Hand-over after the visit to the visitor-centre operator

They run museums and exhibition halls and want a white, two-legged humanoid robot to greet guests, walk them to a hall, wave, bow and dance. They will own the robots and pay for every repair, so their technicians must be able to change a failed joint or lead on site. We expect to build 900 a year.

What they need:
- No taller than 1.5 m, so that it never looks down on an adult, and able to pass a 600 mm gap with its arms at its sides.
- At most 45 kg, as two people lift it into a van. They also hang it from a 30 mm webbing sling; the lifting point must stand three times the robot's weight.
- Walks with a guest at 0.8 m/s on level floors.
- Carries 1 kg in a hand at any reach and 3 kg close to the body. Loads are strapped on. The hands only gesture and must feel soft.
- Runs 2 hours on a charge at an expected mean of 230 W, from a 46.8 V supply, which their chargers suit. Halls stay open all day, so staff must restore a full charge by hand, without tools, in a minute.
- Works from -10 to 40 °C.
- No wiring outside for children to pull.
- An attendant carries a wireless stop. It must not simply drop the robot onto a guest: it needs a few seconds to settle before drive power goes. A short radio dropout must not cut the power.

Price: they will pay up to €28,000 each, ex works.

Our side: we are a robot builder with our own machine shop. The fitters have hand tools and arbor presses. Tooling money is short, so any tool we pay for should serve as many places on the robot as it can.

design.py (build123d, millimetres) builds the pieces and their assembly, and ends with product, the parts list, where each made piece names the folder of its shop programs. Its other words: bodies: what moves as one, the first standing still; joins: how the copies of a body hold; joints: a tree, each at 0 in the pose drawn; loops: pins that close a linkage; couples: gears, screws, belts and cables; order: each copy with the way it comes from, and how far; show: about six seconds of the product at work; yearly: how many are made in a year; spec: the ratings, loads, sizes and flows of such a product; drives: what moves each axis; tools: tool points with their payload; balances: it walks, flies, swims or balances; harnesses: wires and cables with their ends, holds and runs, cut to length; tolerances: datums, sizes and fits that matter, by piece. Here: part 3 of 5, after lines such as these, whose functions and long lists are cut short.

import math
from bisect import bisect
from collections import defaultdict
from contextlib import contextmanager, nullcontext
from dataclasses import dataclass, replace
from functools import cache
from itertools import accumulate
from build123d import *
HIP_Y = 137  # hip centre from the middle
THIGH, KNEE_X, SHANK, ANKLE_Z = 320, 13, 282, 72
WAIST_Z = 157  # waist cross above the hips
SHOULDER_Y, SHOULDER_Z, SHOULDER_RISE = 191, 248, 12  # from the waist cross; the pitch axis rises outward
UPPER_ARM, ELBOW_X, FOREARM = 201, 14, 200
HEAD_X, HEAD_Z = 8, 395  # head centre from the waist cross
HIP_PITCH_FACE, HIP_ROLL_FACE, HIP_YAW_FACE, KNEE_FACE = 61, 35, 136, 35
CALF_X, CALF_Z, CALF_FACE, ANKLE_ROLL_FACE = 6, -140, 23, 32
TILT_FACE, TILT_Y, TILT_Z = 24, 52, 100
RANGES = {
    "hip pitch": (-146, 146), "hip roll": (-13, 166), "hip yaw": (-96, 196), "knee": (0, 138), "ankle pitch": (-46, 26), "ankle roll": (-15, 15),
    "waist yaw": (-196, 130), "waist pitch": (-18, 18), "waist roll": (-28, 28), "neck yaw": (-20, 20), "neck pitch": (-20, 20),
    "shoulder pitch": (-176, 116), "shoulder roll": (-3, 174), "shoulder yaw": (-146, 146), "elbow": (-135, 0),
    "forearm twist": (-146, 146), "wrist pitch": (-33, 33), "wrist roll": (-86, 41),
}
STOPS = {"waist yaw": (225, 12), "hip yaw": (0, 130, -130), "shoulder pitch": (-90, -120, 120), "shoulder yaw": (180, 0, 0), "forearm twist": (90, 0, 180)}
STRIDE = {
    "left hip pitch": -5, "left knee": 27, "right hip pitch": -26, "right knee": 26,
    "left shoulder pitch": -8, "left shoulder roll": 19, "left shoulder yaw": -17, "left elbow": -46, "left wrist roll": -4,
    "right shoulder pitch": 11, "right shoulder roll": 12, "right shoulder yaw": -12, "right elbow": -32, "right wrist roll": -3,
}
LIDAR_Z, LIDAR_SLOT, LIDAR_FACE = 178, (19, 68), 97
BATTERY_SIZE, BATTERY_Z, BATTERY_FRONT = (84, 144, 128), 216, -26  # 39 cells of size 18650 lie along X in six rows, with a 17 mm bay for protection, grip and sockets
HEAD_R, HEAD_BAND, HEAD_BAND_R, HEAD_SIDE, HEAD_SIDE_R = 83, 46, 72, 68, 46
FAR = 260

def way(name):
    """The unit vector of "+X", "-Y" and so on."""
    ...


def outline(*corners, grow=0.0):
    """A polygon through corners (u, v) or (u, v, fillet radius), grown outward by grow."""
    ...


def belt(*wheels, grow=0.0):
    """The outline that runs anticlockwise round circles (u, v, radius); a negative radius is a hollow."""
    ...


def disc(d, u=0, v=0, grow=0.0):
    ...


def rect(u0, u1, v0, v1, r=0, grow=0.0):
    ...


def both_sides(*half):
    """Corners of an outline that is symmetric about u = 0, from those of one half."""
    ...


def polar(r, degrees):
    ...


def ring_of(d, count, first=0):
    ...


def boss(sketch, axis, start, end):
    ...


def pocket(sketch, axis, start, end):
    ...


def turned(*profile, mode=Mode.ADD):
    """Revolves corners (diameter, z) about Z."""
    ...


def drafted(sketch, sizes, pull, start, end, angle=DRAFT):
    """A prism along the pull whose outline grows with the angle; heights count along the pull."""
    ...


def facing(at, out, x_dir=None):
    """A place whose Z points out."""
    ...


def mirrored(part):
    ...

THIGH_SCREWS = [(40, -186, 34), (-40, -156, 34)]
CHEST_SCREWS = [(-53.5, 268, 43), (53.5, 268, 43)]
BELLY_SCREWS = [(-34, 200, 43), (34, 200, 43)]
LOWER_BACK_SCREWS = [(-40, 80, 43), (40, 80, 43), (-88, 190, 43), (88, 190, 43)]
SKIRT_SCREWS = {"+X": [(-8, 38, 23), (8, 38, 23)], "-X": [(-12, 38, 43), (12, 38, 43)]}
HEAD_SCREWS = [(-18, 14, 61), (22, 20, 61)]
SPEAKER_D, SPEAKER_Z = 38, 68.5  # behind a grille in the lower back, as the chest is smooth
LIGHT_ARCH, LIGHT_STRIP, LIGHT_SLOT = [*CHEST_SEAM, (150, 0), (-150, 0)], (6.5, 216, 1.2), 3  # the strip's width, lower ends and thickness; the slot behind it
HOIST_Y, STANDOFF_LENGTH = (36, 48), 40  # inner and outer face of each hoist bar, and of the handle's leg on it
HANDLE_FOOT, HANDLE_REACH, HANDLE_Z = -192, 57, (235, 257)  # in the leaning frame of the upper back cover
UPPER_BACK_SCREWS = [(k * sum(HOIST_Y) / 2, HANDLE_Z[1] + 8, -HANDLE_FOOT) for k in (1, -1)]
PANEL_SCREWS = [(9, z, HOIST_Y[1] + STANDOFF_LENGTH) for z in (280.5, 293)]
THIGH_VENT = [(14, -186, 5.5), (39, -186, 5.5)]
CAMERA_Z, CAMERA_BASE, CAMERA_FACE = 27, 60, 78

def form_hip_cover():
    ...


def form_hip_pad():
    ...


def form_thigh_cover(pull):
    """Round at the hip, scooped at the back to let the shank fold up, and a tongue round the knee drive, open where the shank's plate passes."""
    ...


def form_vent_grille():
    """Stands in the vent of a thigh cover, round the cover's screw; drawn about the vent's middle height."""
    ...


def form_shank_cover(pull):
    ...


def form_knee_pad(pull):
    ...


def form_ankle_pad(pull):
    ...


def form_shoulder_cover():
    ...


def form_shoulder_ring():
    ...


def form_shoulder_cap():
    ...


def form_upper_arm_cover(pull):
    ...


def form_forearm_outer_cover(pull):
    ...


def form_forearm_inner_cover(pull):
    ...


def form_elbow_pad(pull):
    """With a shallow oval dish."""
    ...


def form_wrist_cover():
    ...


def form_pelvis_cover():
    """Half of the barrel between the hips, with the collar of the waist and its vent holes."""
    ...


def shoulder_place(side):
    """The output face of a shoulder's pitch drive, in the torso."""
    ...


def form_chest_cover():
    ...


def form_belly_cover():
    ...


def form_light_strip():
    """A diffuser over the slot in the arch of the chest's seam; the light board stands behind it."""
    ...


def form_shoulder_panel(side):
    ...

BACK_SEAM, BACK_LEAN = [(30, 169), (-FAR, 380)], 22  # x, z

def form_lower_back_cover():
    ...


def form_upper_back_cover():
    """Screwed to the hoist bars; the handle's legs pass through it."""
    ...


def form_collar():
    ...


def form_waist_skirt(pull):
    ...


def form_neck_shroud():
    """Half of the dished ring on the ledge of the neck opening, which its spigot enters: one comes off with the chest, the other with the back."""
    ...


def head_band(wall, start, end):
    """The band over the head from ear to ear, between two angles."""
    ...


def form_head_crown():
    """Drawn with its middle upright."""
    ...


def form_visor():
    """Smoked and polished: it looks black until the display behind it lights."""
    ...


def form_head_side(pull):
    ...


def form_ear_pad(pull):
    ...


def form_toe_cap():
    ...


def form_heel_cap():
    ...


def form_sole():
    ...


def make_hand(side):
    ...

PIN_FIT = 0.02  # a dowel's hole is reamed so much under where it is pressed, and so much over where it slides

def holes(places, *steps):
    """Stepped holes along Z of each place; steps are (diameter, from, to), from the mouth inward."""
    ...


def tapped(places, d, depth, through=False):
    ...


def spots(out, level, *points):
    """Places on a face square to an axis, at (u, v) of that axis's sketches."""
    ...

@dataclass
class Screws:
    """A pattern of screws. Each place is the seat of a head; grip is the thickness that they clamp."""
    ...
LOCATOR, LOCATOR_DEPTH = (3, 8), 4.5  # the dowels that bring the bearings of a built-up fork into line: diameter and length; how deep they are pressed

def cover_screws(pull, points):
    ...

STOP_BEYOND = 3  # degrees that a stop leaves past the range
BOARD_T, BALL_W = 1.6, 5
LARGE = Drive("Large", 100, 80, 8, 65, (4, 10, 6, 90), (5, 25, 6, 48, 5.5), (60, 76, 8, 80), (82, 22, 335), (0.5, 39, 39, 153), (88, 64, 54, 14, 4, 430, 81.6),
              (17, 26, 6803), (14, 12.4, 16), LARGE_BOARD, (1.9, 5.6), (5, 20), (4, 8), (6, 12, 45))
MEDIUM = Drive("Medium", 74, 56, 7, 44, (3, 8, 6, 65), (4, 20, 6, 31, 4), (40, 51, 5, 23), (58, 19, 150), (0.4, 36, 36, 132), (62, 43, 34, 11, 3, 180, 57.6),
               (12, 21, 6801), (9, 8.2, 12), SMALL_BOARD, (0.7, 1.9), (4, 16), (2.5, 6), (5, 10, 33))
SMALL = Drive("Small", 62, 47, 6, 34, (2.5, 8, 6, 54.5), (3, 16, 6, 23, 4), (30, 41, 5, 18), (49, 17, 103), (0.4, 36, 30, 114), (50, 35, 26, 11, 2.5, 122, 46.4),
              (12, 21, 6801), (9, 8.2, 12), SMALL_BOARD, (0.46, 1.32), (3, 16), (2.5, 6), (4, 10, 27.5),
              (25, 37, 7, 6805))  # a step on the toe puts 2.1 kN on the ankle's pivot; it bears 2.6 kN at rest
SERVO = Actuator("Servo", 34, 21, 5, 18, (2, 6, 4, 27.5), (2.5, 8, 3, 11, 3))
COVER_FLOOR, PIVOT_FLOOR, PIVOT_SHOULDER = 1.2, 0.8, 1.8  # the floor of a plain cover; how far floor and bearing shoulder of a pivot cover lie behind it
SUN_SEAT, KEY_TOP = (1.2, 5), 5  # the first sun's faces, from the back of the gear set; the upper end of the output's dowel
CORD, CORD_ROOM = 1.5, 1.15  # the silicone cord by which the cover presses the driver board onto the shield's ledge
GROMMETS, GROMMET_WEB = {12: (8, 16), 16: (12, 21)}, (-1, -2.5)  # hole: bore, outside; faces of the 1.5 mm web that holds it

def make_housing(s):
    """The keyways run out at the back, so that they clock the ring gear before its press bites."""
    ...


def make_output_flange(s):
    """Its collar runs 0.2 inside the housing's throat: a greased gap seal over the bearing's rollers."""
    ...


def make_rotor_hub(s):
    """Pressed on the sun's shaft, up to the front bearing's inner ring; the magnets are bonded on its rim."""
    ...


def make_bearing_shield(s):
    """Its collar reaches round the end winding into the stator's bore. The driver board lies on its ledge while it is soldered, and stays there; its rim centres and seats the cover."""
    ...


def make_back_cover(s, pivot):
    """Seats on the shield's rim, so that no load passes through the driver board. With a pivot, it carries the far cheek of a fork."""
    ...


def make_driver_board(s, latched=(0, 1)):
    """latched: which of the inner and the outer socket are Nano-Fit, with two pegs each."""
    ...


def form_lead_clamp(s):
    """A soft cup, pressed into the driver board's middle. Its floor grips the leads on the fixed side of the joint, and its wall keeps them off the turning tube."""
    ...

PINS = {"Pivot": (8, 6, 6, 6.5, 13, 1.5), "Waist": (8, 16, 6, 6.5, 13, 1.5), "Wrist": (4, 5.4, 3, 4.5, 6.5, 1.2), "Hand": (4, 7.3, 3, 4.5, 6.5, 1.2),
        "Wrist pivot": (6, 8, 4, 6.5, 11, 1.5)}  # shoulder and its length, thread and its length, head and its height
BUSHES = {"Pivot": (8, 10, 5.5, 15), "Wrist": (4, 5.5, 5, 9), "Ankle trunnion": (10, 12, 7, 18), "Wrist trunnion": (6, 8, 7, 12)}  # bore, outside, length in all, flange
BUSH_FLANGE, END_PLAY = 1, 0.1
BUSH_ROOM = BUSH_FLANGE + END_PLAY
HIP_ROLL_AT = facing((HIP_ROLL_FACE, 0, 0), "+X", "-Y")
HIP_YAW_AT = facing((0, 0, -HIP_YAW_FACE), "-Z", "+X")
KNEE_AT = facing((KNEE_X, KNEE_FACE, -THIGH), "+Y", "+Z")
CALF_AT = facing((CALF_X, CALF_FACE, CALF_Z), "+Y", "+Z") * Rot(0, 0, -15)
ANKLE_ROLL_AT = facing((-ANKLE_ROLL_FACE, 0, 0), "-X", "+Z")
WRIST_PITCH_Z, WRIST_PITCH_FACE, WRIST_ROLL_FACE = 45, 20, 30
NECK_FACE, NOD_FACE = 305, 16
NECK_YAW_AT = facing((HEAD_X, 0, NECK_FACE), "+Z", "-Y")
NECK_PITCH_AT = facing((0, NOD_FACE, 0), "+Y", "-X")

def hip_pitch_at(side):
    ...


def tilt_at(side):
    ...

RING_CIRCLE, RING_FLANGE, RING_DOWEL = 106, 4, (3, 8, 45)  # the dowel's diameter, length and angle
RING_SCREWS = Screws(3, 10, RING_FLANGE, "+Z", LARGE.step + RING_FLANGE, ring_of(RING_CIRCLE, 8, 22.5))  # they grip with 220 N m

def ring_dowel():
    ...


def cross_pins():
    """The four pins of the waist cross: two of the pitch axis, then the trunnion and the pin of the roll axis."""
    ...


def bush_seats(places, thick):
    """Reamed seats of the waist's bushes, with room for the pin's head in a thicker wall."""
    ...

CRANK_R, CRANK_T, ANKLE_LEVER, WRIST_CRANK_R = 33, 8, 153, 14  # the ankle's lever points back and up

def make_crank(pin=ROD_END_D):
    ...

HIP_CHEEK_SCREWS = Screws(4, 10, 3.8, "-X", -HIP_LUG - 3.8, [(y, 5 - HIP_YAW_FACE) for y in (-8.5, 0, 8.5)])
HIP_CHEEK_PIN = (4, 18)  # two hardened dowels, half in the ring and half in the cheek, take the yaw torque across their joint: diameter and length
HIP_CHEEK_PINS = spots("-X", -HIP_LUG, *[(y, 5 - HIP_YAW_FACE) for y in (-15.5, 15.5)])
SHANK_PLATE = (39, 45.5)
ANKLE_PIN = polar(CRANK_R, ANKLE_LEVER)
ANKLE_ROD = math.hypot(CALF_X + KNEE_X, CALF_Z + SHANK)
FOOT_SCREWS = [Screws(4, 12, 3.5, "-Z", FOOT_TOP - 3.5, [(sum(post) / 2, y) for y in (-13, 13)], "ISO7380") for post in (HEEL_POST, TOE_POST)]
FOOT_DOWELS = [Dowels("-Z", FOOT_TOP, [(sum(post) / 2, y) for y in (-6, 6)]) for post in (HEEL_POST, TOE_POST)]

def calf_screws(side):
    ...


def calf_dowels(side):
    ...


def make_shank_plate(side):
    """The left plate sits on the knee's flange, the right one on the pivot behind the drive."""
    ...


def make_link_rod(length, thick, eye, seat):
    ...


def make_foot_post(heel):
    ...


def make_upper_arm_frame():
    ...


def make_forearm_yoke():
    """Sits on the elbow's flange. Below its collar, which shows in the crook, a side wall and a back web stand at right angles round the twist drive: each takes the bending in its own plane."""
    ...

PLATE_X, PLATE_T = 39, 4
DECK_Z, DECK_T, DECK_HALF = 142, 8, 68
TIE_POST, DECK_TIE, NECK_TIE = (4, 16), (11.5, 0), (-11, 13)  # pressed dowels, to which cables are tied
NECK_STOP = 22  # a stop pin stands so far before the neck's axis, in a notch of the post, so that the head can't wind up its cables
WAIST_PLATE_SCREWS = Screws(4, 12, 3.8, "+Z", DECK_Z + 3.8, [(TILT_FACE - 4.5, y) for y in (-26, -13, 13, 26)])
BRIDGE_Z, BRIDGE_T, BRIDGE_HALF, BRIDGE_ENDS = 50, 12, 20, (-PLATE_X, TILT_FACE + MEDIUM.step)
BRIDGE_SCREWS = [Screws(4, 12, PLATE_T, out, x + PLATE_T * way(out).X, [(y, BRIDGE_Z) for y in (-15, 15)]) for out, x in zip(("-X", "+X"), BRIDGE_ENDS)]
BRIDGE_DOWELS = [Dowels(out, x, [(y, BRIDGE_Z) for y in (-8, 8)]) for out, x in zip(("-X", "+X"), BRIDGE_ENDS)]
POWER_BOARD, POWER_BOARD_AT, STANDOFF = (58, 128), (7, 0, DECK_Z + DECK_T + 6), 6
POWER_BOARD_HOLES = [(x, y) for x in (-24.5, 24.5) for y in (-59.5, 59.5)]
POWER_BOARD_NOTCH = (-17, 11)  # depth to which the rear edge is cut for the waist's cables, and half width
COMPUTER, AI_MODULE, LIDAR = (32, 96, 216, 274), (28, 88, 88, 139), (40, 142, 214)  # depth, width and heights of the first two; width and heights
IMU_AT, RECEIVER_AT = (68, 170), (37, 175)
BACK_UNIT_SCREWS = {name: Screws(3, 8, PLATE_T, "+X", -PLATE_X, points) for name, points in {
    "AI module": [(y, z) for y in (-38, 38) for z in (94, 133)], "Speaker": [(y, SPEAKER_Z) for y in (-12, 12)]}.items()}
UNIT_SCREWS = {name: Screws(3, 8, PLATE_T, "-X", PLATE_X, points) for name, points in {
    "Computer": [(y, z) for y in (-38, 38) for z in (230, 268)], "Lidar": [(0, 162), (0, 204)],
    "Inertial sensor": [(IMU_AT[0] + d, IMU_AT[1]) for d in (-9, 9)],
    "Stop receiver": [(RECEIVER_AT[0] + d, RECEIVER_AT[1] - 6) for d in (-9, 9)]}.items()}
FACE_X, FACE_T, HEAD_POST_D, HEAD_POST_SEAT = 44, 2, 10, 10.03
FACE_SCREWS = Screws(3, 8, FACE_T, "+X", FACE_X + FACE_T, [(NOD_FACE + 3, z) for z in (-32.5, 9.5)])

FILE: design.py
FACE_UNIT_SCREWS = {name: Screws(2.5, 6, FACE_T, "-X", FACE_X, [(-y, z), (y, z)]) for name, y, z in (("Stereo camera", 32, CAMERA_Z), ("Face display", 32, -12), ("Depth camera", 10, -45))}

PLUGS = {"JST XH 2": (7.6, 6), "JST XH 4": (12.6, 6), "JST PH 13": (28.1, 4.8), "JST GH 2": (4.1, 4.5), "JST GH 4": (6.6, 4.5), "JST GH 5": (7.9, 4.5), "JST GH 7": (10.4, 4.5), "JST GH 15": (20.4, 4.5)}  # mouths of their sockets
UNIT_SOCKETS = {  # in the face by which each unit is screwed on: plug, y, z
    "Computer": [("JST XH 4", -20, 236), ("JST PH 13", 12, 236), ("JST GH 2", -22, 249), ("JST GH 7", -8, 249), ("JST GH 4", 22, 249), ("JST GH 15", -8, 262), ("JST GH 2", 22, 262), ("JST GH 5", 7, 249),
                 ("JST GH 2", -25, 262)],
    "Lidar": [("JST GH 7", -6, 190)], "Speaker": [("JST GH 2", 0, SPEAKER_Z)], "Inertial sensor": [("JST GH 4", *IMU_AT)], "Stop receiver": [("JST GH 4", RECEIVER_AT[0], RECEIVER_AT[1] + 11)],
    "AI module": [("JST XH 2", -6, 96), ("JST GH 5", 6, 96)],
    "Stereo camera": [("JST GH 5", -8, CAMERA_Z)], "Face display": [("JST GH 5", 0, -12)], "Depth camera": [("JST GH 5", 0, -45)],
}
BATTERY_SOCKET, DOCK_X, DOCK_T = (40, 250), BATTERY_FRONT + 8, 7
DOCK_SCREWS = Screws(3, 14, DECK_T, "+Z", NECK_FACE - 1, [(DOCK_X + DOCK_T / 2, y) for y in (24, 31)])
BATTERY_PLUG_PINS = spots("-X", DOCK_X, *[(BATTERY_SOCKET[0] + y, BATTERY_SOCKET[1]) for y in (-12.5, 12.5)])  # XT60 panel plug
PLUG_FLOAT = 0.8  # each way, on two shoulder screws: the plug follows the pack, and bears none of its weight
RAIL, RAIL_PLAY, BATTERY_CORNER = (31, 20, 8), 0.15, 8  # length, leg and thickness of the rail at each corner of the pack
RAIL_SCREWS = Screws(4, 35, RAIL[0], "+Z", RAIL[0], [(RAIL[2] / 2, 5 - RAIL[1]), (5 - RAIL[1], RAIL[2] / 2)])
BATTERY_CATCH = (3, 8, 30)  # height, ramp and width
HANDLE_SCREWS = Screws(4, 40, 30, "-X", HANDLE_FOOT - 30, [(k * sum(HOIST_Y) / 2, sum(HANDLE_Z) / 2 + z) for k in (1, -1) for z in (-5.5, 5.5)])
LIGHT_BOARD = both_sides((70, 215), (70, 228), (24, 240))  # y, z
LIGHT_BOARD_AT, LIGHT_SOCKET, LIGHT_PITCH = facing((PLATE_X + PLATE_T + STANDOFF_LENGTH, 0, 0), "+X", "+Y"), (-64, 221.5), 11
LIGHT_SCREWS = Screws(3, 8, PLATE_T, "-X", PLATE_X, [(y, 222) for y in (-55, 55)])


def rail_places():
    """On the back plate, at the corners of the pack; X and Y of each place point away from the pack."""
    _, wide, high = (size / 2 + RAIL_PLAY for size in BATTERY_SIZE)
    return [facing((-PLATE_X - PLATE_T, j * wide, BATTERY_Z + k * high), "-X", x) for j, k, x in ((1, 1, "+Z"), (1, -1, "+Y"), (-1, -1, "-Z"), (-1, 1, "-Y"))]


def make_battery_rail():
    length, leg, thick = RAIL
    with BuildPart() as rail:
        boss(outline((-leg, 0, 1), (0, 0, BATTERY_CORNER), (0, -leg, 1), (thick, -leg, 3), (thick, thick, BATTERY_CORNER + 2 * thick - 4), (-leg, thick, 3)), "Z", 0, length)
        RAIL_SCREWS.clear()
    return rail.part


def plug_windows(units, x, thick):
    for unit in units:
        for kind, y, z in UNIT_SOCKETS[unit]:
            pocket(rect(y - PLUGS[kind][0] / 2 - 1.5, y + PLUGS[kind][0] / 2 + 1.5, z - 3.5, z + 3.5, 1), "X", x, x + thick)


def plate_screws(side):
    """Screws of the chest plate (side 1) or the back plate: to the deck, the neck deck and the shoulder mounts."""
    shoulders = [(shoulder_place(s) * Pos(u, 0, -43)).position for s in (1, -1) for u in (-29, 29)]
    rows = [(y, DECK_Z + DECK_T / 2 - 1) for y in (-35, 35)], [(y, NECK_FACE - 5) for y in (-30, 30)], [(p.Y, p.Z) for p in shoulders]
    return [Screws(4, 12, PLATE_T, "+X" if side > 0 else "-X", side * (PLATE_X + PLATE_T), row) for row in rows]


def make_waist_plate():
    """Holds both tilt drives, and is the front ear of the waist's roll axis."""
    with BuildPart() as plate:
        boss(outline(*both_sides((10, -10, 9.5), (11, 24, 20), (30, 60, 12), (TILT_Y + 38, 64, 36), (TILT_Y + 38, DECK_Z, 36))), "X", TILT_FACE + MEDIUM.step, TILT_FACE - 1)
        for side in (1, -1):
            MEDIUM.ring_seat(tilt_at(side))
        holes(cross_pins()[2:3], (BUSHES["Ankle trunnion"][1], BUSH_ROOM + MEDIUM.ring, BUSH_ROOM))
        WAIST_PLATE_SCREWS.tap()
        BRIDGE_SCREWS[1].clear(sunk=MEDIUM.ring - PLATE_T)
        BRIDGE_DOWELS[1].slide(MEDIUM.ring)
        cover_screws("+X", SKIRT_SCREWS["+X"]).tap(through=MEDIUM.ring)
    return plate.part


def make_waist_bridge():
    """Closes the fork of the roll axis just above the cross. Its length sets the end play, and its dowels bring both bushes into line."""
    back, front = BRIDGE_ENDS
    with BuildPart() as bridge:
        boss(rect(back, front, -BRIDGE_HALF, BRIDGE_HALF, 1), "Z", BRIDGE_Z - BRIDGE_T / 2, BRIDGE_Z + BRIDGE_T / 2)
        pocket(rect(back + 8, front - 7, -10, 10, 5.5), "Z", 0, FAR)  # the cables of the legs
        for screws, dowels in zip(BRIDGE_SCREWS, BRIDGE_DOWELS):
            screws.tap()
            dowels.press()
    return bridge.part


def make_deck():
    with BuildPart() as deck:
        boss(rect(-PLATE_X, PLATE_X, -DECK_HALF, DECK_HALF, 2), "Z", DECK_Z, DECK_Z + DECK_T)
        pocket(rect(-26, 8, -50, 50, 8), "Z", DECK_Z, DECK_Z + DECK_T)
        holes(spots("+Z", DECK_Z, DECK_TIE), (TIE_POST[0] - PIN_FIT, DECK_T, 0))
        WAIST_PLATE_SCREWS.clear(sunk=4.2)
        for side in (1, -1):
            plate_screws(side)[0].tap()
        tapped(spots("+Z", DECK_Z + DECK_T, *[(POWER_BOARD_AT[0] + x, y) for x, y in POWER_BOARD_HOLES]), 3, DECK_T, True)
    return deck.part


def make_neck_deck():
    top = NECK_FACE - 1
    with BuildPart() as deck:
        boss(rect(-PLATE_X, PLATE_X, -36, 36, 2), "Z", top - DECK_T, top)
        holes([NECK_YAW_AT], (SERVO.d + 1, SERVO.step, -1 - DECK_T))
        pocket(rect(-33, -14, -20, 20, 6), "Z", top - DECK_T, top)  # the head's cables
        for side in (1, -1):
            holes(spots("+Z", top, (NECK_TIE[0], side * NECK_TIE[1])), (TIE_POST[0] - PIN_FIT, 0, -DECK_T))
        SERVO.ring_seat(NECK_YAW_AT)
        holes(spots("+Z", top, (HEAD_X + NECK_STOP, 0)), (LARGE.stop[0] - PIN_FIT, 0, -DECK_T))
        DOCK_SCREWS.clear()
        for side in (1, -1):
            plate_screws(side)[1].tap()
            hoist_screws(side)[0].tap()
    return deck.part


def leaning(x, z, *more):
    """A point of the torso, in the frame of the upper back cover."""
    point = Vector(x, 0, z).rotate(Axis.Y, -BACK_LEAN)
    return point.X, point.Z, *more


def hoist_screws(side):
    """Those that hold a hoist bar on the neck deck, and those that hold the standoffs of a shoulder panel on the bar."""
    (inner, outer), (out, inward) = HOIST_Y, ("+Y", "-Y")[::side]
    return (Screws(4, 20, outer - inner, out, side * outer, [(x, NECK_FACE - 1 - DECK_T / 2) for x in (-23, 0, 23)]),
            Screws(3, 16, outer - inner, inward, side * inner, PANEL_SCREWS))


def make_hoist_bar():
    """Reaches from the side of the neck deck over the back plate to the handle, so that no shell bears the robot when it is lifted or hung. Drawn with its end upright."""
    top, over = NECK_FACE - 1, NECK_FACE + 3
    under = [(-48, over, 5.5), (-37, over, 5.5), (-30, top - 14, 4), (-10, top - 14, 8), (2, top - 28, 4), (16, top - 28, 4), (29, top - 9, 4), (29, top + 1, 2)]
    back = [(-2, top + 1, 20), (-30, over + 18, 16)]
    with BuildPart() as bar:
        boss(outline(*[leaning(*c) for c in under + back], (HANDLE_FOOT, HANDLE_Z[1] + 13, 1), (HANDLE_FOOT, HANDLE_Z[0]), (HANDLE_FOOT + 17, HANDLE_Z[0], 6)), "Y", *HOIST_Y)
        for screws in hoist_screws(1):
            screws.clear(Rot(0, -BACK_LEAN, 0))
        HANDLE_SCREWS.tap()
        cover_screws("-X", UPPER_BACK_SCREWS).tap()
    return bar.part


def make_handle():
    """Takes a hand or a strap."""
    (inner, outer), end = HOIST_Y, HANDLE_FOOT - HANDLE_REACH
    with BuildPart() as handle:
        boss(outline((HANDLE_FOOT, outer), (end, outer, 5), (end, -outer, 5), (HANDLE_FOOT, -outer)), "Z", *HANDLE_Z)
        pocket(rect(end + outer - inner, 0, -inner, inner, 16), "Z", *HANDLE_Z)
        HANDLE_SCREWS.clear(sunk=HANDLE_REACH - HANDLE_SCREWS.grip)
    return handle.part


def make_battery_dock():
    """Hangs under the neck deck, and holds the plug onto which the battery slides."""
    (y, z), top = BATTERY_SOCKET, NECK_FACE - 1 - DECK_T
    with BuildPart() as dock:
        boss(outline((20.5, z - 9, 3), (y + 18, z - 9, 3), (y + 18, z + 9, 3), (34.5, z + 9, 6), (34.5, top), (20.5, top)), "X", DOCK_X, DOCK_X + DOCK_T)
        pocket(rect(y - 9, y + 9, z - 5.2, z + 5.2, 3.2), "X", DOCK_X, DOCK_X + DOCK_T)
        tapped(BATTERY_PLUG_PINS, 3, DOCK_T, True)
        DOCK_SCREWS.tap()
    return dock.part


def make_shoulder_mount():
    """A sleeve round a shoulder's pitch drive, square where the chest and back plates hold it."""
    with BuildPart() as mount:
        boss(disc(2 * PLATE_X), "Z", -36, -1)
        boss(rect(-PLATE_X, PLATE_X, -PLATE_X, PLATE_X, 5), "Z", -50, -36)
        pocket(disc(MEDIUM.d + 0.5), "Z", -50, MEDIUM.step)
        MEDIUM.ring_seat(Location())
        MEDIUM.stop_holes(Location(), STOPS["shoulder pitch"][1:])
        for side in ("+Y", "-Y"):
            tapped(spots(side, PLATE_X * way(side).Y, (-29, -43), (29, -43)), 4, 9.1)
    return mount.part


def make_chest_plate():
    with BuildPart() as plate:
        boss(outline(*both_sides((84, DECK_Z - 3, 8), (114, 198, 8), (101, 262, 8), (40, NECK_FACE + 1, 5))), "X", PLATE_X, PLATE_X + PLATE_T)
        for side in (1, -1):
            pocket(rect(*sorted((side * 60, side * 84)), 196, 250, 10), "X", PLATE_X, PLATE_X + PLATE_T)
        pocket(rect(-31, 31, 229, 269, 4), "X", PLATE_X, PLATE_X + PLATE_T)  # the computer's plugs
        plug_windows(("Lidar", "Inertial sensor", "Stop receiver"), PLATE_X, PLATE_T)
        for screws in (*plate_screws(1), *UNIT_SCREWS.values(), LIGHT_SCREWS, FRONT_COVER_SCREWS):
            screws.clear()
    return plate.part


FRONT_COVER_SCREWS = Screws(4, 10, PLATE_T, "-X", PLATE_X, CHEST_SCREWS + BELLY_SCREWS)


def make_back_plate():
    _, width, height = BATTERY_SIZE
    with BuildPart() as plate:
        boss(outline(*both_sides((10, -10, 9.5), (12, 26, 20), (50, 76, 10), (98, 148, 20), (114, 198, 8), (101, 262, 8), (82, 292, 8), (40, NECK_FACE + 1, 5))), "X", -PLATE_X - PLATE_T, -PLATE_X)
        pocket(rect(-width / 2, width / 2, BATTERY_Z - height / 2, BATTERY_Z + height / 2, BATTERY_CORNER, grow=-1.4), "X", -PLATE_X - PLATE_T, -PLATE_X)
        pocket(rect(-30, 30, 90, 134, 6), "X", -PLATE_X - PLATE_T, -PLATE_X)
        plug_windows(["Speaker"], -PLATE_X - PLATE_T, PLATE_T)
        for screws in plate_screws(-1):
            screws.clear()
        for place in rail_places():
            RAIL_SCREWS.tap(place, PLATE_T)
        for screws in BACK_UNIT_SCREWS.values():
            screws.clear()
        BRIDGE_SCREWS[0].clear()
        BRIDGE_DOWELS[0].slide(PLATE_T)
        bush_seats(cross_pins()[3:], PLATE_T)
        cover_screws("-X", LOWER_BACK_SCREWS + SKIRT_SCREWS["-X"]).tap(through=PLATE_T)
    return plate.part

def make_power_board():
    depth, width = POWER_BOARD
    with BuildPart() as board:
        boss(rect(-depth / 2, depth / 2, -width / 2, width / 2), "Z", 0, BOARD_T)
        pocket(rect(-depth, POWER_BOARD_NOTCH[0], -POWER_BOARD_NOTCH[1], POWER_BOARD_NOTCH[1], 2), "Z", 0, BOARD_T)
        holes(spots("+Z", BOARD_T, *POWER_BOARD_HOLES), (3.2, 0, -BOARD_T))
    return board.part


def light_spots():
    """Where the nine lamps stand, behind the slot in the chest."""
    arch = outline(*LIGHT_ARCH, grow=LIGHT_SLOT / 2)
    return [(y, round((arch & rect(y - 0.01, y + 0.01, 0, FAR)).bounding_box().max.Y, 1)) for y in range(-4 * LIGHT_PITCH, 5 * LIGHT_PITCH, LIGHT_PITCH)]


def make_light_board():
    with BuildPart() as board:
        boss(outline(*LIGHT_BOARD), "Z", 0, BOARD_T)
        holes(spots("+Z", BOARD_T, *LIGHT_SCREWS.points), (3.2, 0, -BOARD_T))
    return board.part


def make_neck_post():
    base, half, turn = NECK_FACE - HEAD_Z, NOD_FACE - 1, RANGES["neck yaw"][1] + STOP_BEYOND
    root = Vector(NECK_STOP - 5, LARGE.stop[0] / 2).rotate(Axis.Z, turn)  # of a flank of the stop pin's notch
    tip = root.X + (half - root.Y) / math.tan(math.radians(turn))
    with BuildPart() as post:
        boss(outline((-13, -half, 12), (tip, -half, 1.5), (root.X, -root.Y, 3.2), (root.X, root.Y, 3.2), (tip, half, 1.5), (-13, half)), "Z", base, base + 7)
        boss(belt((0, 0, 17), (-33, -32, -20), (-12, base + 1, 1), (12, base + 1, 1), (33, -32, -20)), "Y", NOD_FACE + SERVO.step, NOD_FACE - 1)
        SERVO.output_seat(facing((0, 0, base), "+Z", "-Y"), 7, longer=4)
        SERVO.ring_seat(NECK_PITCH_AT)
    return post.part


def make_head_frame():
    with BuildPart() as frame:
        boss(outline((-28, 2, 8), (-8, -16, 8), (28, -40, 6), (FACE_X, -40), (FACE_X, 29, 4), (-28, 29, 10)), "Y", NOD_FACE, NOD_FACE + 6)
        SERVO.output_seat(NECK_PITCH_AT, 6)
        holes(spots("+Y", NOD_FACE + 6, *HEAD_SCREWS), (HEAD_POST_SEAT, 0, -6))
        FACE_SCREWS.tap()
    return frame.part


def make_head_post():
    """A drawn bar, bonded through the head frame in a jig; the head's sides are screwed to its ends."""
    half, d = HEAD_SCREWS[0][2], HEAD_POST_D
    with BuildPart() as post:
        turned((0, -half), (d - 1, -half), (d, 1 - half), (d, half - 1), (d - 1, half), (0, half))
        tapped([facing((0, 0, -half), "-Z"), facing((0, 0, half), "+Z")], 3, 6)
    return post.part


def make_face_plate():
    with BuildPart() as plate:
        boss(outline(*both_sides((20, -51, 4), (40, -36, 4), (40, 38, 6))), "X", FACE_X, FACE_X + FACE_T)
        plug_windows(FACE_UNIT_SCREWS, FACE_X, FACE_T)
        for screws in (FACE_SCREWS, *FACE_UNIT_SCREWS.values()):
            screws.clear()
    return plate.part


# ---------------------------------------------------------------- bought units
def xt60(y, z):
    return rect(y - 8, y + 8, z - 4.3, z + 4.3) - disc(3.5, y - 3.6, z) - disc(3.5, y + 3.6, z)


def make_battery():
    """Slides in from behind, between four rails, onto its plug; its narrower nose leads it in. A catch on each side springs out past the back plate; a squeeze in the grip draws both in."""
    depth, width, height = BATTERY_SIZE
    face = (-width / 2, width / 2, BATTERY_Z - height / 2, BATTERY_Z + height / 2, BATTERY_CORNER)
    with BuildPart() as pack:
        boss(rect(*face), "X", BATTERY_FRONT - depth, -PLATE_X - PLATE_T)
        fillet(pack.faces().sort_by(Axis.X)[0].edges(), 6)
        boss(rect(*face, grow=-2), "X", -PLATE_X - PLATE_T, BATTERY_FRONT)
        for side in (1, -1):
            y, (high, ramp, wide) = width / 2 - 2, BATTERY_CATCH
            boss(outline((0.1 - PLATE_X, side * y), (0.1 - PLATE_X, side * (y + high)), (ramp - PLATE_X, side * y)), "Z", BATTERY_Z - wide / 2, BATTERY_Z + wide / 2)
        back, (y, z) = BATTERY_FRONT - depth, BATTERY_SOCKET
        pocket(rect(-32, 32, z - 8, z + 8, 6), "X", back, back + 12)  # grip
        pocket(disc(16, -50, z) - disc(14, -50, z), "X", back, back + 2)  # power button
        pocket(xt60(50, z), "X", back, back + 8.5)  # charging socket
        pocket(xt60(y, z), "X", BATTERY_FRONT - 8.5, BATTERY_FRONT)
        add(drafted(rect, (y - 8, y + 8, z - 4.3, z + 4.3), "+X", BATTERY_FRONT - 1.5, BATTERY_FRONT, 45), mode=Mode.SUBTRACT)  # gathers the plug
    return pack.part


def make_battery_plug():
    (y, z), flange = BATTERY_SOCKET, PINS["Wrist"][1] - END_PLAY
    with BuildPart() as body:
        boss(rect(y - 7.75, y + 7.75, z - 4.1, z + 4.1, 1), "X", BATTERY_FRONT - 8, DOCK_X + DOCK_T + 1)
        boss(rect(y - 17, y + 17, z - 8, z + 8, 5), "X", DOCK_X - flange, DOCK_X)
        holes(spots("-X", BATTERY_FRONT - 8, (y - 3.6, z), (y + 3.6, z)), (3.5, 0, -9))
        holes(BATTERY_PLUG_PINS, (PINS["Wrist"][0] + 2 * PLUG_FLOAT, flange, 0))
    return body.part


def unit_face(unit):
    """The screws of a unit, the x of the face by which it is screwed on, and the way into it."""
    screws = (UNIT_SCREWS | FACE_UNIT_SCREWS | BACK_UNIT_SCREWS)[unit]
    inward = -way(screws.out).X
    return screws, screws.level + inward * screws.grip, inward


def unit_holes(unit):
    screws, x, inward = unit_face(unit)
    for kind, y, z in UNIT_SOCKETS[unit]:
        wide, high = PLUGS[kind]
        pocket(rect(y - wide / 2, y + wide / 2, z - high / 2, z + high / 2), "X", x, x + inward * 5.2)
    tapped([place * Pos(0, 0, -screws.grip) for place in screws.places()], screws.d, 6, True)


def make_computer(unit, depth, width, bottom, top):
    _, x, inward = unit_face(unit)
    far = x + inward * depth
    with BuildPart() as computer:
        boss(rect(-width / 2, width / 2, bottom, top, 3), "X", x, far)
        pocket(disc(38, 0, (bottom + top) / 2) - disc(16, 0, (bottom + top) / 2), "X", far - inward * 8, far)  # fan
        for z in range(bottom + 5, top - 4, 5):
            pocket(rect(-width, width, z - 1.4, z + 1.4), "X", far - inward * 6, far)  # fins
        unit_holes(unit)
    return computer.part


def make_stop_receiver():
    y, z = RECEIVER_AT
    with BuildPart() as receiver:
        boss(rect(y - 14, y + 14, z - 18, z + 18, 2), "X", PLATE_X + PLATE_T, 63)
        unit_holes("Stop receiver")
    return receiver.part


def make_lidar():
    width, bottom, top = LIDAR
    reach = (LIDAR_SLOT[1] - LIDAR_SLOT[0]) / 2
    with BuildPart() as lidar:
        boss(rect(-width / 2, width / 2, bottom + 10, top, 6), "X", PLATE_X + PLATE_T, 56)
        boss(rect(-width / 2, width / 2, bottom, top, 6), "X", 56, LIDAR_FACE - 6)
        boss(belt((0, LIDAR_Z - reach, LIDAR_SLOT[0] / 2), (0, LIDAR_Z + reach, LIDAR_SLOT[0] / 2), grow=-0.7), "X", LIDAR_FACE - 6, LIDAR_FACE + 2)
        unit_holes("Lidar")
    return lidar.part


def make_speaker():
    with BuildPart() as speaker:
        boss(disc(SPEAKER_D, 0, SPEAKER_Z), "X", -PLATE_X - PLATE_T, -63)
        pocket(disc(32, 0, SPEAKER_Z) - disc(12, 0, SPEAKER_Z), "X", -60, -63)
        unit_holes("Speaker")
    return speaker.part


def make_inertial_sensor():
    y, z = IMU_AT
    with BuildPart() as sensor:
        boss(rect(y - 13, y + 13, z - 12, z + 12, 2), "X", PLATE_X + PLATE_T, 57)
        unit_holes("Inertial sensor")
    return sensor.part


def make_stereo_camera():
    with BuildPart() as camera:
        boss(rect(-41.5, 41.5, CAMERA_Z - 12.5, CAMERA_Z + 12.5, 8.5), "X", FACE_X + FACE_T, HEAD_R)
        add(head_band(-1.5, 0, 60), mode=Mode.INTERSECT)
        for y in (-CAMERA_BASE / 2, CAMERA_BASE / 2):
            boss(disc(16, y, CAMERA_Z + 2), "X", 60, CAMERA_FACE)
            pocket(disc(11, y, CAMERA_Z + 2), "X", CAMERA_FACE - 2, HEAD_R)
        unit_holes("Stereo camera")
    return camera.part


def make_face_display():
    with BuildPart() as display:
        boss(rect(-39, 39, -29, 6, 3), "X", FACE_X + FACE_T, 62)
        unit_holes("Face display")
    return display.part


def make_depth_camera():
    with BuildPart() as camera:
        boss(rect(-24.5, 24.5, -49.5, -40.5, 3.5), "X", FACE_X + FACE_T, 68)
        unit_holes("Depth camera")
    return camera.part


def make_standoff():
    with BuildPart() as standoff:
        boss(outline(*ring_of(5.5 / math.cos(math.pi / 6), 6, 30)), "Z", 0, STANDOFF_LENGTH)
        tapped([facing((0, 0, 0), "-Z"), facing((0, 0, STANDOFF_LENGTH), "+Z")], 3, 8, True)
    return standoff.part


def make_nut(d, across, thick):
    with BuildPart() as nut:
        boss(outline(*ring_of(across / math.cos(math.pi / 6), 6)) - disc(d), "Z", 0, thick)
    return nut.part


# ================================================================ the made pieces of the families above
def make_hip_cover():
    return form_hip_cover().part()


def make_hip_pad():
    return form_hip_pad().part()


def make_thigh_cover_left_half():
    return form_thigh_cover("+Y").part()


def make_thigh_cover_right_half():
    return form_thigh_cover("-Y").part()


def make_vent_grille():
    return form_vent_grille().part()


def make_shank_cover_left_half():
    return form_shank_cover("+Y").part()


def make_shank_cover_right_half():
    return form_shank_cover("-Y").part()


@cache
def make_knee_pad_left():
    return form_knee_pad("+Y").part()


def make_knee_pad_right():
    return mirrored(make_knee_pad_left())


@cache
def make_ankle_pad_left():
    return form_ankle_pad("+Y").part()


def make_ankle_pad_right():
    return mirrored(make_ankle_pad_left())


def make_shoulder_cover():
    return form_shoulder_cover().part()


def make_shoulder_ring():
    return form_shoulder_ring().part()


def make_shoulder_cap():
    return form_shoulder_cap().part()


def make_upper_arm_cover_left_half():
    return form_upper_arm_cover("+Y").part()


def make_upper_arm_cover_right_half():
    return form_upper_arm_cover("-Y").part()


def make_forearm_outer_cover_left():
    return form_forearm_outer_cover("+Y").part()


def make_forearm_outer_cover_right():
    return form_forearm_outer_cover("-Y").part()


def make_forearm_inner_cover_left():
    return form_forearm_inner_cover("-Y").part()


def make_forearm_inner_cover_right():
    return form_forearm_inner_cover("+Y").part()


@cache
def make_elbow_pad_left():
    return form_elbow_pad("+Y").part()


def make_elbow_pad_right():
    return mirrored(make_elbow_pad_left())


def make_wrist_cover():
    return form_wrist_cover().part()


def make_pelvis_cover():
    return form_pelvis_cover().part()


def make_chest_cover():
    return form_chest_cover().part()


def make_belly_cover():
    return form_belly_cover().part()


@cache
def make_light_strip():
    return form_light_strip().part()


def make_shoulder_panel_left():
    return form_shoulder_panel(1).part()


def make_shoulder_panel_right():
    return mirrored(make_shoulder_panel_left())


def make_lower_back_cover():
    return form_lower_back_cover().part()


def make_upper_back_cover():
    return form_upper_back_cover().part()


def make_collar():
    return form_collar().part()


def make_neck_shroud():
    return form_neck_shroud().part()


def make_head_crown():
    return form_head_crown().part()


def make_visor():
    return form_visor().part()


@cache
def make_head_side_left():
    return form_head_side("+Y").part()


def make_head_side_right():
    return mirrored(make_head_side_left())


@cache
def make_ear_pad_left():
    return form_ear_pad("+Y").part()


def make_ear_pad_right():
    return mirrored(make_ear_pad_left())


def make_toe_cap():
    return form_toe_cap().part()


def make_heel_cap():
    return form_heel_cap().part()


def make_sole():
    return form_sole().part()


def make_waist_skirt_front():
    return form_waist_skirt("+X").part()


def make_waist_skirt_back():
    return form_waist_skirt("-X").part()


@cache
def make_hand_left():
    return make_hand(1)


def make_hand_right():
    return mirrored(make_hand_left())


def make_large_drive_housing():
    return make_housing(LARGE)


def make_large_output_flange():
    return make_output_flange(LARGE)


def make_large_rotor_hub():
    return make_rotor_hub(LARGE)


def make_large_bearing_shield():
    return make_bearing_shield(LARGE)


def make_large_back_cover():
    return make_back_cover(LARGE, False)


def make_large_pivot_cover():
    return make_back_cover(LARGE, True)


def make_large_lead_clamp():
    return form_lead_clamp(LARGE).part()


def make_small_lead_clamp():
    return form_lead_clamp(SMALL).part()


def make_medium_drive_housing():
    return make_housing(MEDIUM)


def make_medium_output_flange():
    return make_output_flange(MEDIUM)


def make_medium_rotor_hub():
    return make_rotor_hub(MEDIUM)


def make_medium_bearing_shield():
    return make_bearing_shield(MEDIUM)


def make_medium_back_cover():
    return make_back_cover(MEDIUM, False)


def make_medium_pivot_cover():
    return make_back_cover(MEDIUM, True)


def make_small_drive_housing():
    return make_housing(SMALL)


def make_small_output_flange():
    return make_output_flange(SMALL)


def make_small_rotor_hub():
    return make_rotor_hub(SMALL)


def make_small_bearing_shield():
    return make_bearing_shield(SMALL)


def make_small_back_cover():
    return make_back_cover(SMALL, False)


def make_small_pivot_cover():
    return make_back_cover(SMALL, True)


def make_large_driver_board():
    return make_driver_board(LARGE, ())


def make_small_driver_board():
    return make_driver_board(SMALL)


def make_knee_driver_board():
    return make_driver_board(LARGE, (0,))


def make_forearm_driver_board():
    return make_driver_board(SMALL, (1,))


def make_ankle_driver_board():
    return make_driver_board(SMALL, (1,))


def make_waist_crank():
    return make_crank()


def make_ankle_crank():
    return make_crank()


def make_shank_flange_plate():
    return make_shank_plate(1)


def make_shank_pivot_plate():
    return make_shank_plate(-1)


def make_heel_post():
    return make_foot_post(True)


def make_toe_post():
    return make_foot_post(False)


@cache
def make_upper_arm_frame_left():
    return make_upper_arm_frame()


def make_upper_arm_frame_right():
    return mirrored(make_upper_arm_frame_left())


@cache
def make_forearm_yoke_left():
    return make_forearm_yoke()


def make_forearm_yoke_right():
    return mirrored(make_forearm_yoke_left())


def make_ankle_rod():
    return make_link_rod(ANKLE_ROD, 4, 7.5, BUSHES["Pivot"][1])


def make_wrist_rod():
    return make_link_rod(WRIST_PITCH_Z, 4, 4.5, BUSHES["Wrist"][1])


# ================================================================ kinematics
SIDES = {"left": 1, "right": -1}
AXES = {  # joint: the link it stands on, the link it moves, its centre in the former, its direction
    "waist yaw": ("pelvis", "waist", (0, 0, 0), (0, 0, 1)),
    "waist pitch": ("waist", "waist cross", (0, 0, WAIST_Z), (0, 1, 0)),
    "waist roll": ("waist cross", "torso", (0, 0, 0), (1, 0, 0)),
    "neck yaw": ("torso", "neck", (HEAD_X, 0, HEAD_Z), (0, 0, 1)),
    "neck pitch": ("neck", "head", (0, 0, 0), (0, 1, 0)),
}
for hand, k in SIDES.items():
    leg = [("hip pitch", "hip drum", (0, k * HIP_Y, 0), (0, 1, 0)), ("hip roll", "hip", (0, 0, 0), (k, 0, 0)), ("hip yaw", "thigh", (0, 0, 0), (0, 0, k)),
           ("knee", "shank", (KNEE_X, 0, -THIGH), (0, 1, 0)), ("ankle pitch", "ankle", (-KNEE_X, 0, -SHANK), (0, 1, 0)), ("ankle roll", "foot", (0, 0, 0), (k, 0, 0))]
    arm = [("shoulder pitch", "shoulder drum", (0, k * SHOULDER_Y, SHOULDER_Z), (0, *polar(1, k * SHOULDER_RISE))), ("shoulder roll", "shoulder", (0, 0, 0), (k, 0, 0)),
           ("shoulder yaw", "upper arm", (0, 0, 0), (0, 0, k)), ("elbow", "forearm", (ELBOW_X, 0, -UPPER_ARM), (0, 1, 0)),
           ("forearm twist", "wrist", (-ELBOW_X, 0, -FOREARM), (0, 0, k)), ("wrist pitch", "wrist cradle", (0, 0, 0), (0, 1, 0)), ("wrist roll", "hand", (0, 0, 0), (k, 0, 0))]
    for parent, limb in (("pelvis", leg), ("torso", arm)):
        for joint, link, centre, direction in limb:
            AXES[f"{hand} {joint}"] = (parent, f"{hand} {link}", centre, direction)
            parent = f"{hand} {link}"


def along(place, direction):
    """A direction given in a place, in the product's frame."""
    return (place * Pos(*direction)).position - place.position


def posed(pelvis):
    """Each link's place and each joint's angle in the stride, with both soles level."""
    links, angles = {"pelvis": pelvis}, defaultdict(float, STRIDE)
    for joint, (parent, link, centre, direction) in AXES.items():
        up = along(links[parent].inverse(), (0, 0, 1))
        if "ankle" in joint:
            angles[joint] = math.degrees(math.atan2(up.X if "pitch" in joint else -up.Y * direction[0], up.Z))
        links[link] = links[parent] * Pos(*centre) * Location((0, 0, 0), direction, angles[joint])
    return links, angles


upright, _ = posed(Location())
step = upright["right foot"].position - upright["left foot"].position
pelvis_lean = Rot(math.degrees(math.atan2(step.Z, -step.Y)), 0, 0)  # brings both feet to the floor
LINKS, ANGLES = posed(Pos(0, 0, ANKLE_Z - (pelvis_lean * upright["left foot"]).position.Z) * pelvis_lean)


# ================================================================ putting it together
PLACES, BODIES, ORDER = defaultdict(list), defaultdict(list), [[]]
JOINS, JOINTS, COUPLES, LOOPS, DRIVES, TIE_POSTS = [], [], [], [], [], []
UNITS = {}  # joint: the drive's size, place and board or case, for the wiring
CLAMPS = {}  # joint: the clamp that holds the leads in its drive
HALVES = [("left", "+Y", False), ("right", "-Y", True)]  # of a cover: its name, its pull, and whether a shared half is turned round


def movement(at, *moves):
    """The way out of a place: moves are (direction in that place, length)."""
    steps = [along(at, way(direction)) * length for direction, length in moves]
    return {} if not steps else {"from": steps[0].normalized(), "travel": moves[0][1]} if len(steps) == 1 else {"path": steps}


def copy_of(piece, body, at):
    PLACES[piece].append(at)
    BODIES[body].append(f"{piece}-{len(PLACES[piece])}")
    return BODIES[body][-1]


def put(piece, body, at, *moves, on=None, by=None):
    name = copy_of(piece, body, at)
    ORDER[-1].append({"put": [name], **movement(at, *moves)})
    if on:
        JOINS.append([name, on, by])
    return name


def put_together(at, move, *copies, then=()):
    names = [copy_of(*copy) for copy in copies]
    ORDER[-1].append({"put": names, **movement(at, move, *then)})
    return names


def screw(screws, body, at, *then):
    # Every screw is bought with a nylon locking patch, which its standard's name leaves out
    piece = f"{'Cap' if screws.standard == 'ISO4762' else 'Button'} screw M{screws.d}x{screws.length}"
    return put_together(at, (screws.out, screws.length + 2), *[(piece, body, place) for place in screws.places(at)], then=then)


@contextmanager
def group(name, at, *moves):
    ORDER.append([])
    yield
    steps = ORDER.pop()
    ORDER[-1] += [{"group": name, "steps": steps}, {"put": [f"@{name}"], **movement(at, *moves)}]


def hinge(name, on, moves, at, **more):
    JOINTS.append({"name": name, "type": "hinge", "on": on, "moves": moves, "at": at.position, "axis": along(at, (0, 0, 1)), **more})


def axis_of(joint):
    return next(j["axis"] for j in JOINTS if j["name"] == joint)


for joint, (parent, link, _, direction) in AXES.items():
    low, high = RANGES[joint.removeprefix("left ").removeprefix("right ")]
    hinge(joint, parent, link, LINKS[link], axis=along(LINKS[link], direction), range=[round(low - ANGLES[joint], 1), round(high - ANGLES[joint], 1)])

RATINGS = {"Large": (40, 120, 690), "Medium": (13, 36, 745), "Small": (8, 24, 860), "Servo": (2, 4.8, 240)}  # rated and peak N m, degrees a second


def powered(joint, s, by, **more):
    rated, peak, speed = RATINGS[s.name]
    DRIVES.append({"joint": joint, "by": by, "rated": rated, "peak": peak, "speed": speed, "brake": False, **more})


def ball_bearing(number, outer_body, inner_body, at, direction):
    return put_together(at, (direction, 45), (f"Bearing {number} outer ring", outer_body, at), (f"Bearing {number} inner ring", inner_body, at))


def dowel(size, body, seat, *places):
    """Dowels pressed into a piece; each stands on its place, and comes in along Z of it."""
    return [put("Dowel pin {}x{}".format(*size), body, place, ("+Z", size[1] + 2), on=seat, by="press") for place in places]


def dowelled(piece, body, at, patterns, *moves):
    """A piece that gets its locating dowels on the bench."""
    with group(f"{body} {piece.lower()}", at, *moves) if moves else nullcontext():
        dowel(LOCATOR, body, put(piece, body, at), *[place for dowels in patterns for place in dowels.places(at)])


def stop_pin(s, joint, side, body, seat, at):
    """Peak torque bends it with 350 MPa at most, and loads the mouth of its hole with 330."""
    put(f"{s.name} stop pin", body, at * Pos(*polar(s.stop[2], STOPS[joint][side]), s.step), ("+Z", s.stop[1] + 2), on=seat, by="press")


def build_drive(s, joint, at, flange_at, pivot=False, crank=None, **rating):
    """One joint drive, from its housing to its back cover. Its flange turns the joint's link, or a crank. Returns the output's dowel, which goes in once the drive is mounted."""
    fixed, turning = crank or AXES[joint][:2]
    rotor, size, rear = f"{joint} rotor", s.name, ("-Z", 70)
    kit = "Large" if s is LARGE else "Small"
    if crank:
        hinge(turning, fixed, turning, at)
    hinge(rotor, fixed, rotor, at)
    housing = put(f"{size} drive housing", fixed, at)
    with group(f"{joint} output", at, rear):  # the flange lies on the anvil while its bearing is pressed on by the inner ring; both go into the housing by the outer ring
        flange = put(f"{size} output flange", turning, flange_at)
        outer, inner = put_together(at, ("-Z", 15), *[(f"{size} output bearing {ring} ring", body, at * Pos(0, 0, s.gear_front)) for ring, body in (("outer", fixed), ("inner", turning))])
    case, carrier = put_together(at, rear, (f"{size} ring gear", fixed, at), (f"{size} planet carrier", turning, flange_at))  # a guide pin in the dowel's holes clocks the carrier to the flange
    dowel(s.gear_pin, fixed, housing, *[at * pin * Pos(0, 0, -s.gear_pin[1]) for pin in s.gear_pins()])
    put(f"{kit} grommet", turning, flange_at * Pos(0, 0, GROMMET_WEB[0]), ("+Z", 10), on=flange, by="snap")
    stator = put(f"{size} motor stator", fixed, at, rear, on=housing, by="glue")
    with group(rotor, at, rear):  # the reducer's sun comes loose, and stands on the anvil while bearings and hub are pressed on; the rotor is then turned into mesh by hand
        sun = put(f"{size} sun gear", rotor, at)
        front = ball_bearing(s.balls[2], fixed, rotor, at * Pos(0, 0, s.gear_back + 1 - BALL_W), "-Z")
        hub = put(f"{size} rotor hub", rotor, at, ("-Z", 30), on=sun, by="press")
        back = ball_bearing(s.balls[2], fixed, rotor, at * Pos(0, 0, s.shield_front + 1), "-Z")
        magnets = put(f"{size} motor rotor", rotor, at, ("+Z", 30), on=hub, by="glue")
        put(f"{kit} rotor encoder magnet", rotor, at * Pos(0, 0, s.shield_front - 1.3), ("-Z", 10), on=sun, by="glue")
    put(f"{kit} output encoder magnet", turning, at * Pos(0, 0, s.board_front + 0.2), ("-Z", 10), on=carrier, by="glue")
    put(f"{size} bearing shield", fixed, at, ("-Z", 20))  # goes on while the stator's glue is wet, and clocks it by its three pins
    kind = {"knee": "Knee", "forearm twist": "Forearm", "ankle roll": "Ankle"}.get(joint.split(" ", 1)[1], kit)
    board = put(f"{kind} driver board", fixed, at * Pos(0, 0, s.board_front) * Rot(180, 0, 0), ("+Z", 10), on=stator, by="solder")
    if not joint.endswith(("ankle roll", "waist pitch", "waist roll")):  # no lead passes through these
        CLAMPS[joint] = put(f"{kit} lead clamp", fixed, at * Pos(0, 0, s.board_front - BOARD_T), ("-Z", 12), on=board, by="press")
    put(f"{kit} board cord", fixed, at * Pos(0, 0, s.board_front - BOARD_T - CORD / 2), ("-Z", 10))
    if pivot:
        with group(f"{joint} pivot", at, ("-Z", 15)):  # the loose cover's floor lies on the anvil while the bearing is pressed on its stub
            cover, (*_, width, number) = put(f"{size} pivot cover", fixed, at), s.pivot
            JOINS.append([ball_bearing(number, turning, fixed, at * Pos(0, 0, s.back - PIVOT_SHOULDER - width), "-Z")[1], cover, "press"])
    else:
        cover = put(f"{size} back cover", fixed, at, ("-Z", 15))
    screw(s.cover_screws(), fixed, at)
    # Bearing seats are k5 and K6 fits against a shoulder, drawn at the rings' nominal sizes
    JOINS.extend([[flange, inner, "press"], [outer, housing, "press"], [case, housing, "press"], [front[1], sun, "press"], [back[1], sun, "press"]])
    JOINS.append([front[0], case, "glue"])  # it slides into its seat wet with retaining compound, so that no press force passes through the balls
    driven = turning if crank else joint
    COUPLES.append({"follows": rotor, "drive": driven, "ratio": s.ratio * round(axis_of(driven).dot(axis_of(rotor))), "between": [sun, carrier], "unit": True})
    powered(joint, s, [stator, magnets], **rating)
    UNITS[joint] = (s, at, board, cover)
    return s.key, turning, flange, flange_at * s.key_at() * Pos(0, 0, KEY_TOP - s.key[1])


def mount_drive(s, joint, at, flange_at, *moves, **how):
    """Builds a drive on the bench and screws it into its ring."""
    with group(f"{joint} drive", at, *moves):
        key = build_drive(s, joint, at, flange_at, **how)
    screw(s.mount_screws(), how.get("crank", AXES[joint])[0], at)
    dowel(*key)


def mount_servo(joint, at, flange_at, *moves, crank=None):
    fixed, turning = crank or AXES[joint][:2]
    if crank:
        hinge(turning, fixed, turning, at)
    names = [copy_of("Servo actuator case", fixed, at), copy_of("Servo actuator output", turning, flange_at)]
    ORDER[-1].append({"put": names, **movement(at, *moves)})
    screw(SERVO.mount_screws(), fixed, at)
    powered(joint, SERVO, names)
    UNITS[joint] = (SERVO, at, names[0], names[0])


def sleeve_drive(joint, at, flange_at):
    """A large drive with its ring, slid into the barrel or the waist cup until the ring's flange seats."""
    with group(f"{joint} drive", at, ("+Z", 75)):
        dowel(*build_drive(LARGE, joint, at, flange_at))
        ring = put("Drive ring", "pelvis", at, ("+Z", 15))
        screw(LARGE.mount_screws(), "pelvis", at)
        dowel(RING_DOWEL[:2], "pelvis", ring, at * ring_dowel() * Pos(0, 0, RING_FLANGE - RING_DOWEL[1]))
        if joint in STOPS:
            stop_pin(LARGE, joint, 1, "pelvis", ring, at)
    screw(RING_SCREWS, "pelvis", at)


def bush(kind, body, at, seat):
    put(f"{kind} bush", body, at * facing((0, 0, BUSH_ROOM), "-Z"), ("+Z", 8), on=seat, by="press")  # sold oversize, drawn as fitted


def linkage(piece, kind, name, rocker, top, bottom):
    """The rod of a parallelogram, on one pin at the crank and one at the rocker."""
    rod, axis = f"{name} rod", along(top, (0, 0, 1))
    at = Plane(top.position + axis * BUSH_ROOM, x_dir=bottom.position - top.position, z_dir=axis).location
    with group(rod, at, ("+Z", 20)):
        bar = put(piece, rod, at)
        for pin in (top, bottom):
            bush(kind, rod, pin, bar)
    put(f"{kind} shoulder screw", f"{name} crank", top, ("+Z", 20))
    put(f"{kind} shoulder screw", rocker, bottom, ("+Z", 20))
    hinge(rod, f"{name} crank", rod, top)
    LOOPS.append({"between": [rod, rocker], "at": bottom.position, "axis": axis})

def build_leg(hand, side):
    drum, hip, thigh, shank, ankle, foot = (f"{hand} {link}" for link in ("hip drum", "hip", "thigh", "shank", "ankle", "foot"))
    crank, at = f"{hand} ankle crank", LINKS[drum] * Rot(0 if side > 0 else 180, 0, 0)
    flange = at * facing((0, -HIP_PITCH_FACE, 0), "+Y", "+Z")
    sleeve_drive(f"{hand} hip pitch", LINKS["pelvis"] * hip_pitch_at(side), flange)
    put("Hip bracket", drum, at, ("+Y", 20))
    screw(LARGE.output_screws(), drum, flange)
    mount_drive(LARGE, f"{hand} hip roll", at * HIP_ROLL_AT, LINKS[hip] * HIP_ROLL_AT, ("-Z", 80), pivot=True)
    with group(f"{hand} hip fork", LINKS[hip], ("+X", 110)):
        yoke = put("Hip yoke", hip, LINKS[hip])
        stop_pin(LARGE, "hip yaw", side, hip, yoke, LINKS[hip] * HIP_YAW_AT)
        for pin in HIP_CHEEK_PINS:
            put("Hip cheek pin", hip, LINKS[hip] * pin * Pos(0, 0, -HIP_CHEEK_PIN[1] / 2), ("+Z", HIP_CHEEK_PIN[1]), on=yoke, by="press")
        mount_drive(LARGE, f"{hand} hip yaw", LINKS[hip] * HIP_YAW_AT, LINKS[thigh] * HIP_YAW_AT, ("-Z", 10.8), ("-X", 110))
    screw(LARGE.output_screws(), hip, LINKS[hip] * HIP_ROLL_AT)
    put("Hip cheek", hip, LINKS[hip], ("-X", 30))
    screw(HIP_CHEEK_SCREWS, hip, LINKS[hip])
    put("Thigh frame", thigh, LINKS[thigh], ("-Z", 20))
    screw(LARGE.output_screws(5), thigh, LINKS[thigh] * HIP_YAW_AT)
    knee_flange = LINKS[shank] * facing((0, KNEE_FACE, 0), "+Y", "+X")
    mount_drive(LARGE, f"{hand} knee", LINKS[thigh] * KNEE_AT, knee_flange, ("-Z", 80), pivot=True)
    trunnions = {k: LINKS[shank] * facing((-KNEE_X, k * (SHANK_PLATE[0] - BUSH_ROOM), -SHANK), "+Y" if k > 0 else "-Y") for k in (1, -1)}
    crank_at = LINKS[shank] * Pos(CALF_X, CALF_FACE, CALF_Z) * Rot(0, -ANKLE_LEVER + ANGLES[f"{hand} ankle pitch"], 0) * facing((0, 0, 0), "+Y", "+X")
    with group(f"{hand} calf", LINKS[shank], ("-Y", 100)):
        dowelled("Calf mount", shank, LINKS[shank], [calf_dowels(1), calf_dowels(-1)])
        mount_drive(MEDIUM, f"{hand} ankle pitch", LINKS[shank] * CALF_AT, crank_at, ("-Z", 70), crank=(shank, crank))
        put("Ankle crank", crank, crank_at, ("+Z", 20))
        screw(MEDIUM.output_screws(), crank, crank_at)
        with group(f"{hand} pivot plate", LINKS[shank], ("-Y", 20)):
            bush("Ankle trunnion", shank, trunnions[-1], put("Shank pivot plate", shank, LINKS[shank]))
        screw(calf_screws(-1), shank, LINKS[shank])
        with group(ankle, LINKS[ankle], ("+Y", 90)):
            put("Ankle cradle", ankle, LINKS[ankle])
            mount_drive(SMALL, f"{hand} ankle roll", LINKS[ankle] * ANKLE_ROLL_AT, LINKS[foot] * ANKLE_ROLL_AT, ("-Z", 60), pivot=True)
            dowelled("Heel post", foot, LINKS[foot], FOOT_DOWELS[:1], ("-X", 15))
            screw(SMALL.output_screws(), foot, LINKS[foot] * ANKLE_ROLL_AT)
            dowelled("Toe post", foot, LINKS[foot], FOOT_DOWELS[1:], ("+X", 15))
        linkage("Ankle rod", "Pivot", ankle, ankle, crank_at * Pos(CRANK_R, 0, CRANK_T), LINKS[ankle] * spots("+Y", CALF_FACE + CRANK_T, ANKLE_PIN)[0])
    with group(f"{hand} flange plate", LINKS[shank], ("+Y", 20)):
        bush("Ankle trunnion", shank, trunnions[1], put("Shank flange plate", shank, LINKS[shank]))
    screw(calf_screws(1), shank, LINKS[shank])
    screw(LARGE.output_screws(), shank, knee_flange)
    with group(f"{hand} shoe", LINKS[foot], ("-Z", 45)):
        plate = put("Foot plate", foot, LINKS[foot])
        sole = put("Sole", foot, LINKS[foot], ("-Z", 15), on=plate, by="glue")
        for cap in ("Toe cap", "Heel cap"):
            put(cap, foot, LINKS[foot], ("+Z", 10), on=sole, by="glue")
    for screws in FOOT_SCREWS:
        screw(screws, foot, LINKS[foot], ("-Z", 10))
    for half, pull, flipped in HALVES:
        shell = cover(f"Thigh cover {half} half", thigh, pull, THIGH_SCREWS, then=[("-X", 200)])
        put("Vent grille", thigh, LINKS[thigh] * Pos(0, 0, THIGH_VENT[0][1]) * Rot(180 * flipped, 0, 0), ("+Y", 30), ("-X", 200), on=shell, by="glue")


def standoffs(screws, at):
    """One on the end of each screw."""
    places = screws.places(at)
    put_together(places[0], ("-Z", 10), *[("Standoff", "torso", place * facing((0, 0, -screws.grip), "-Z")) for place in places])
    screw(screws, "torso", at)
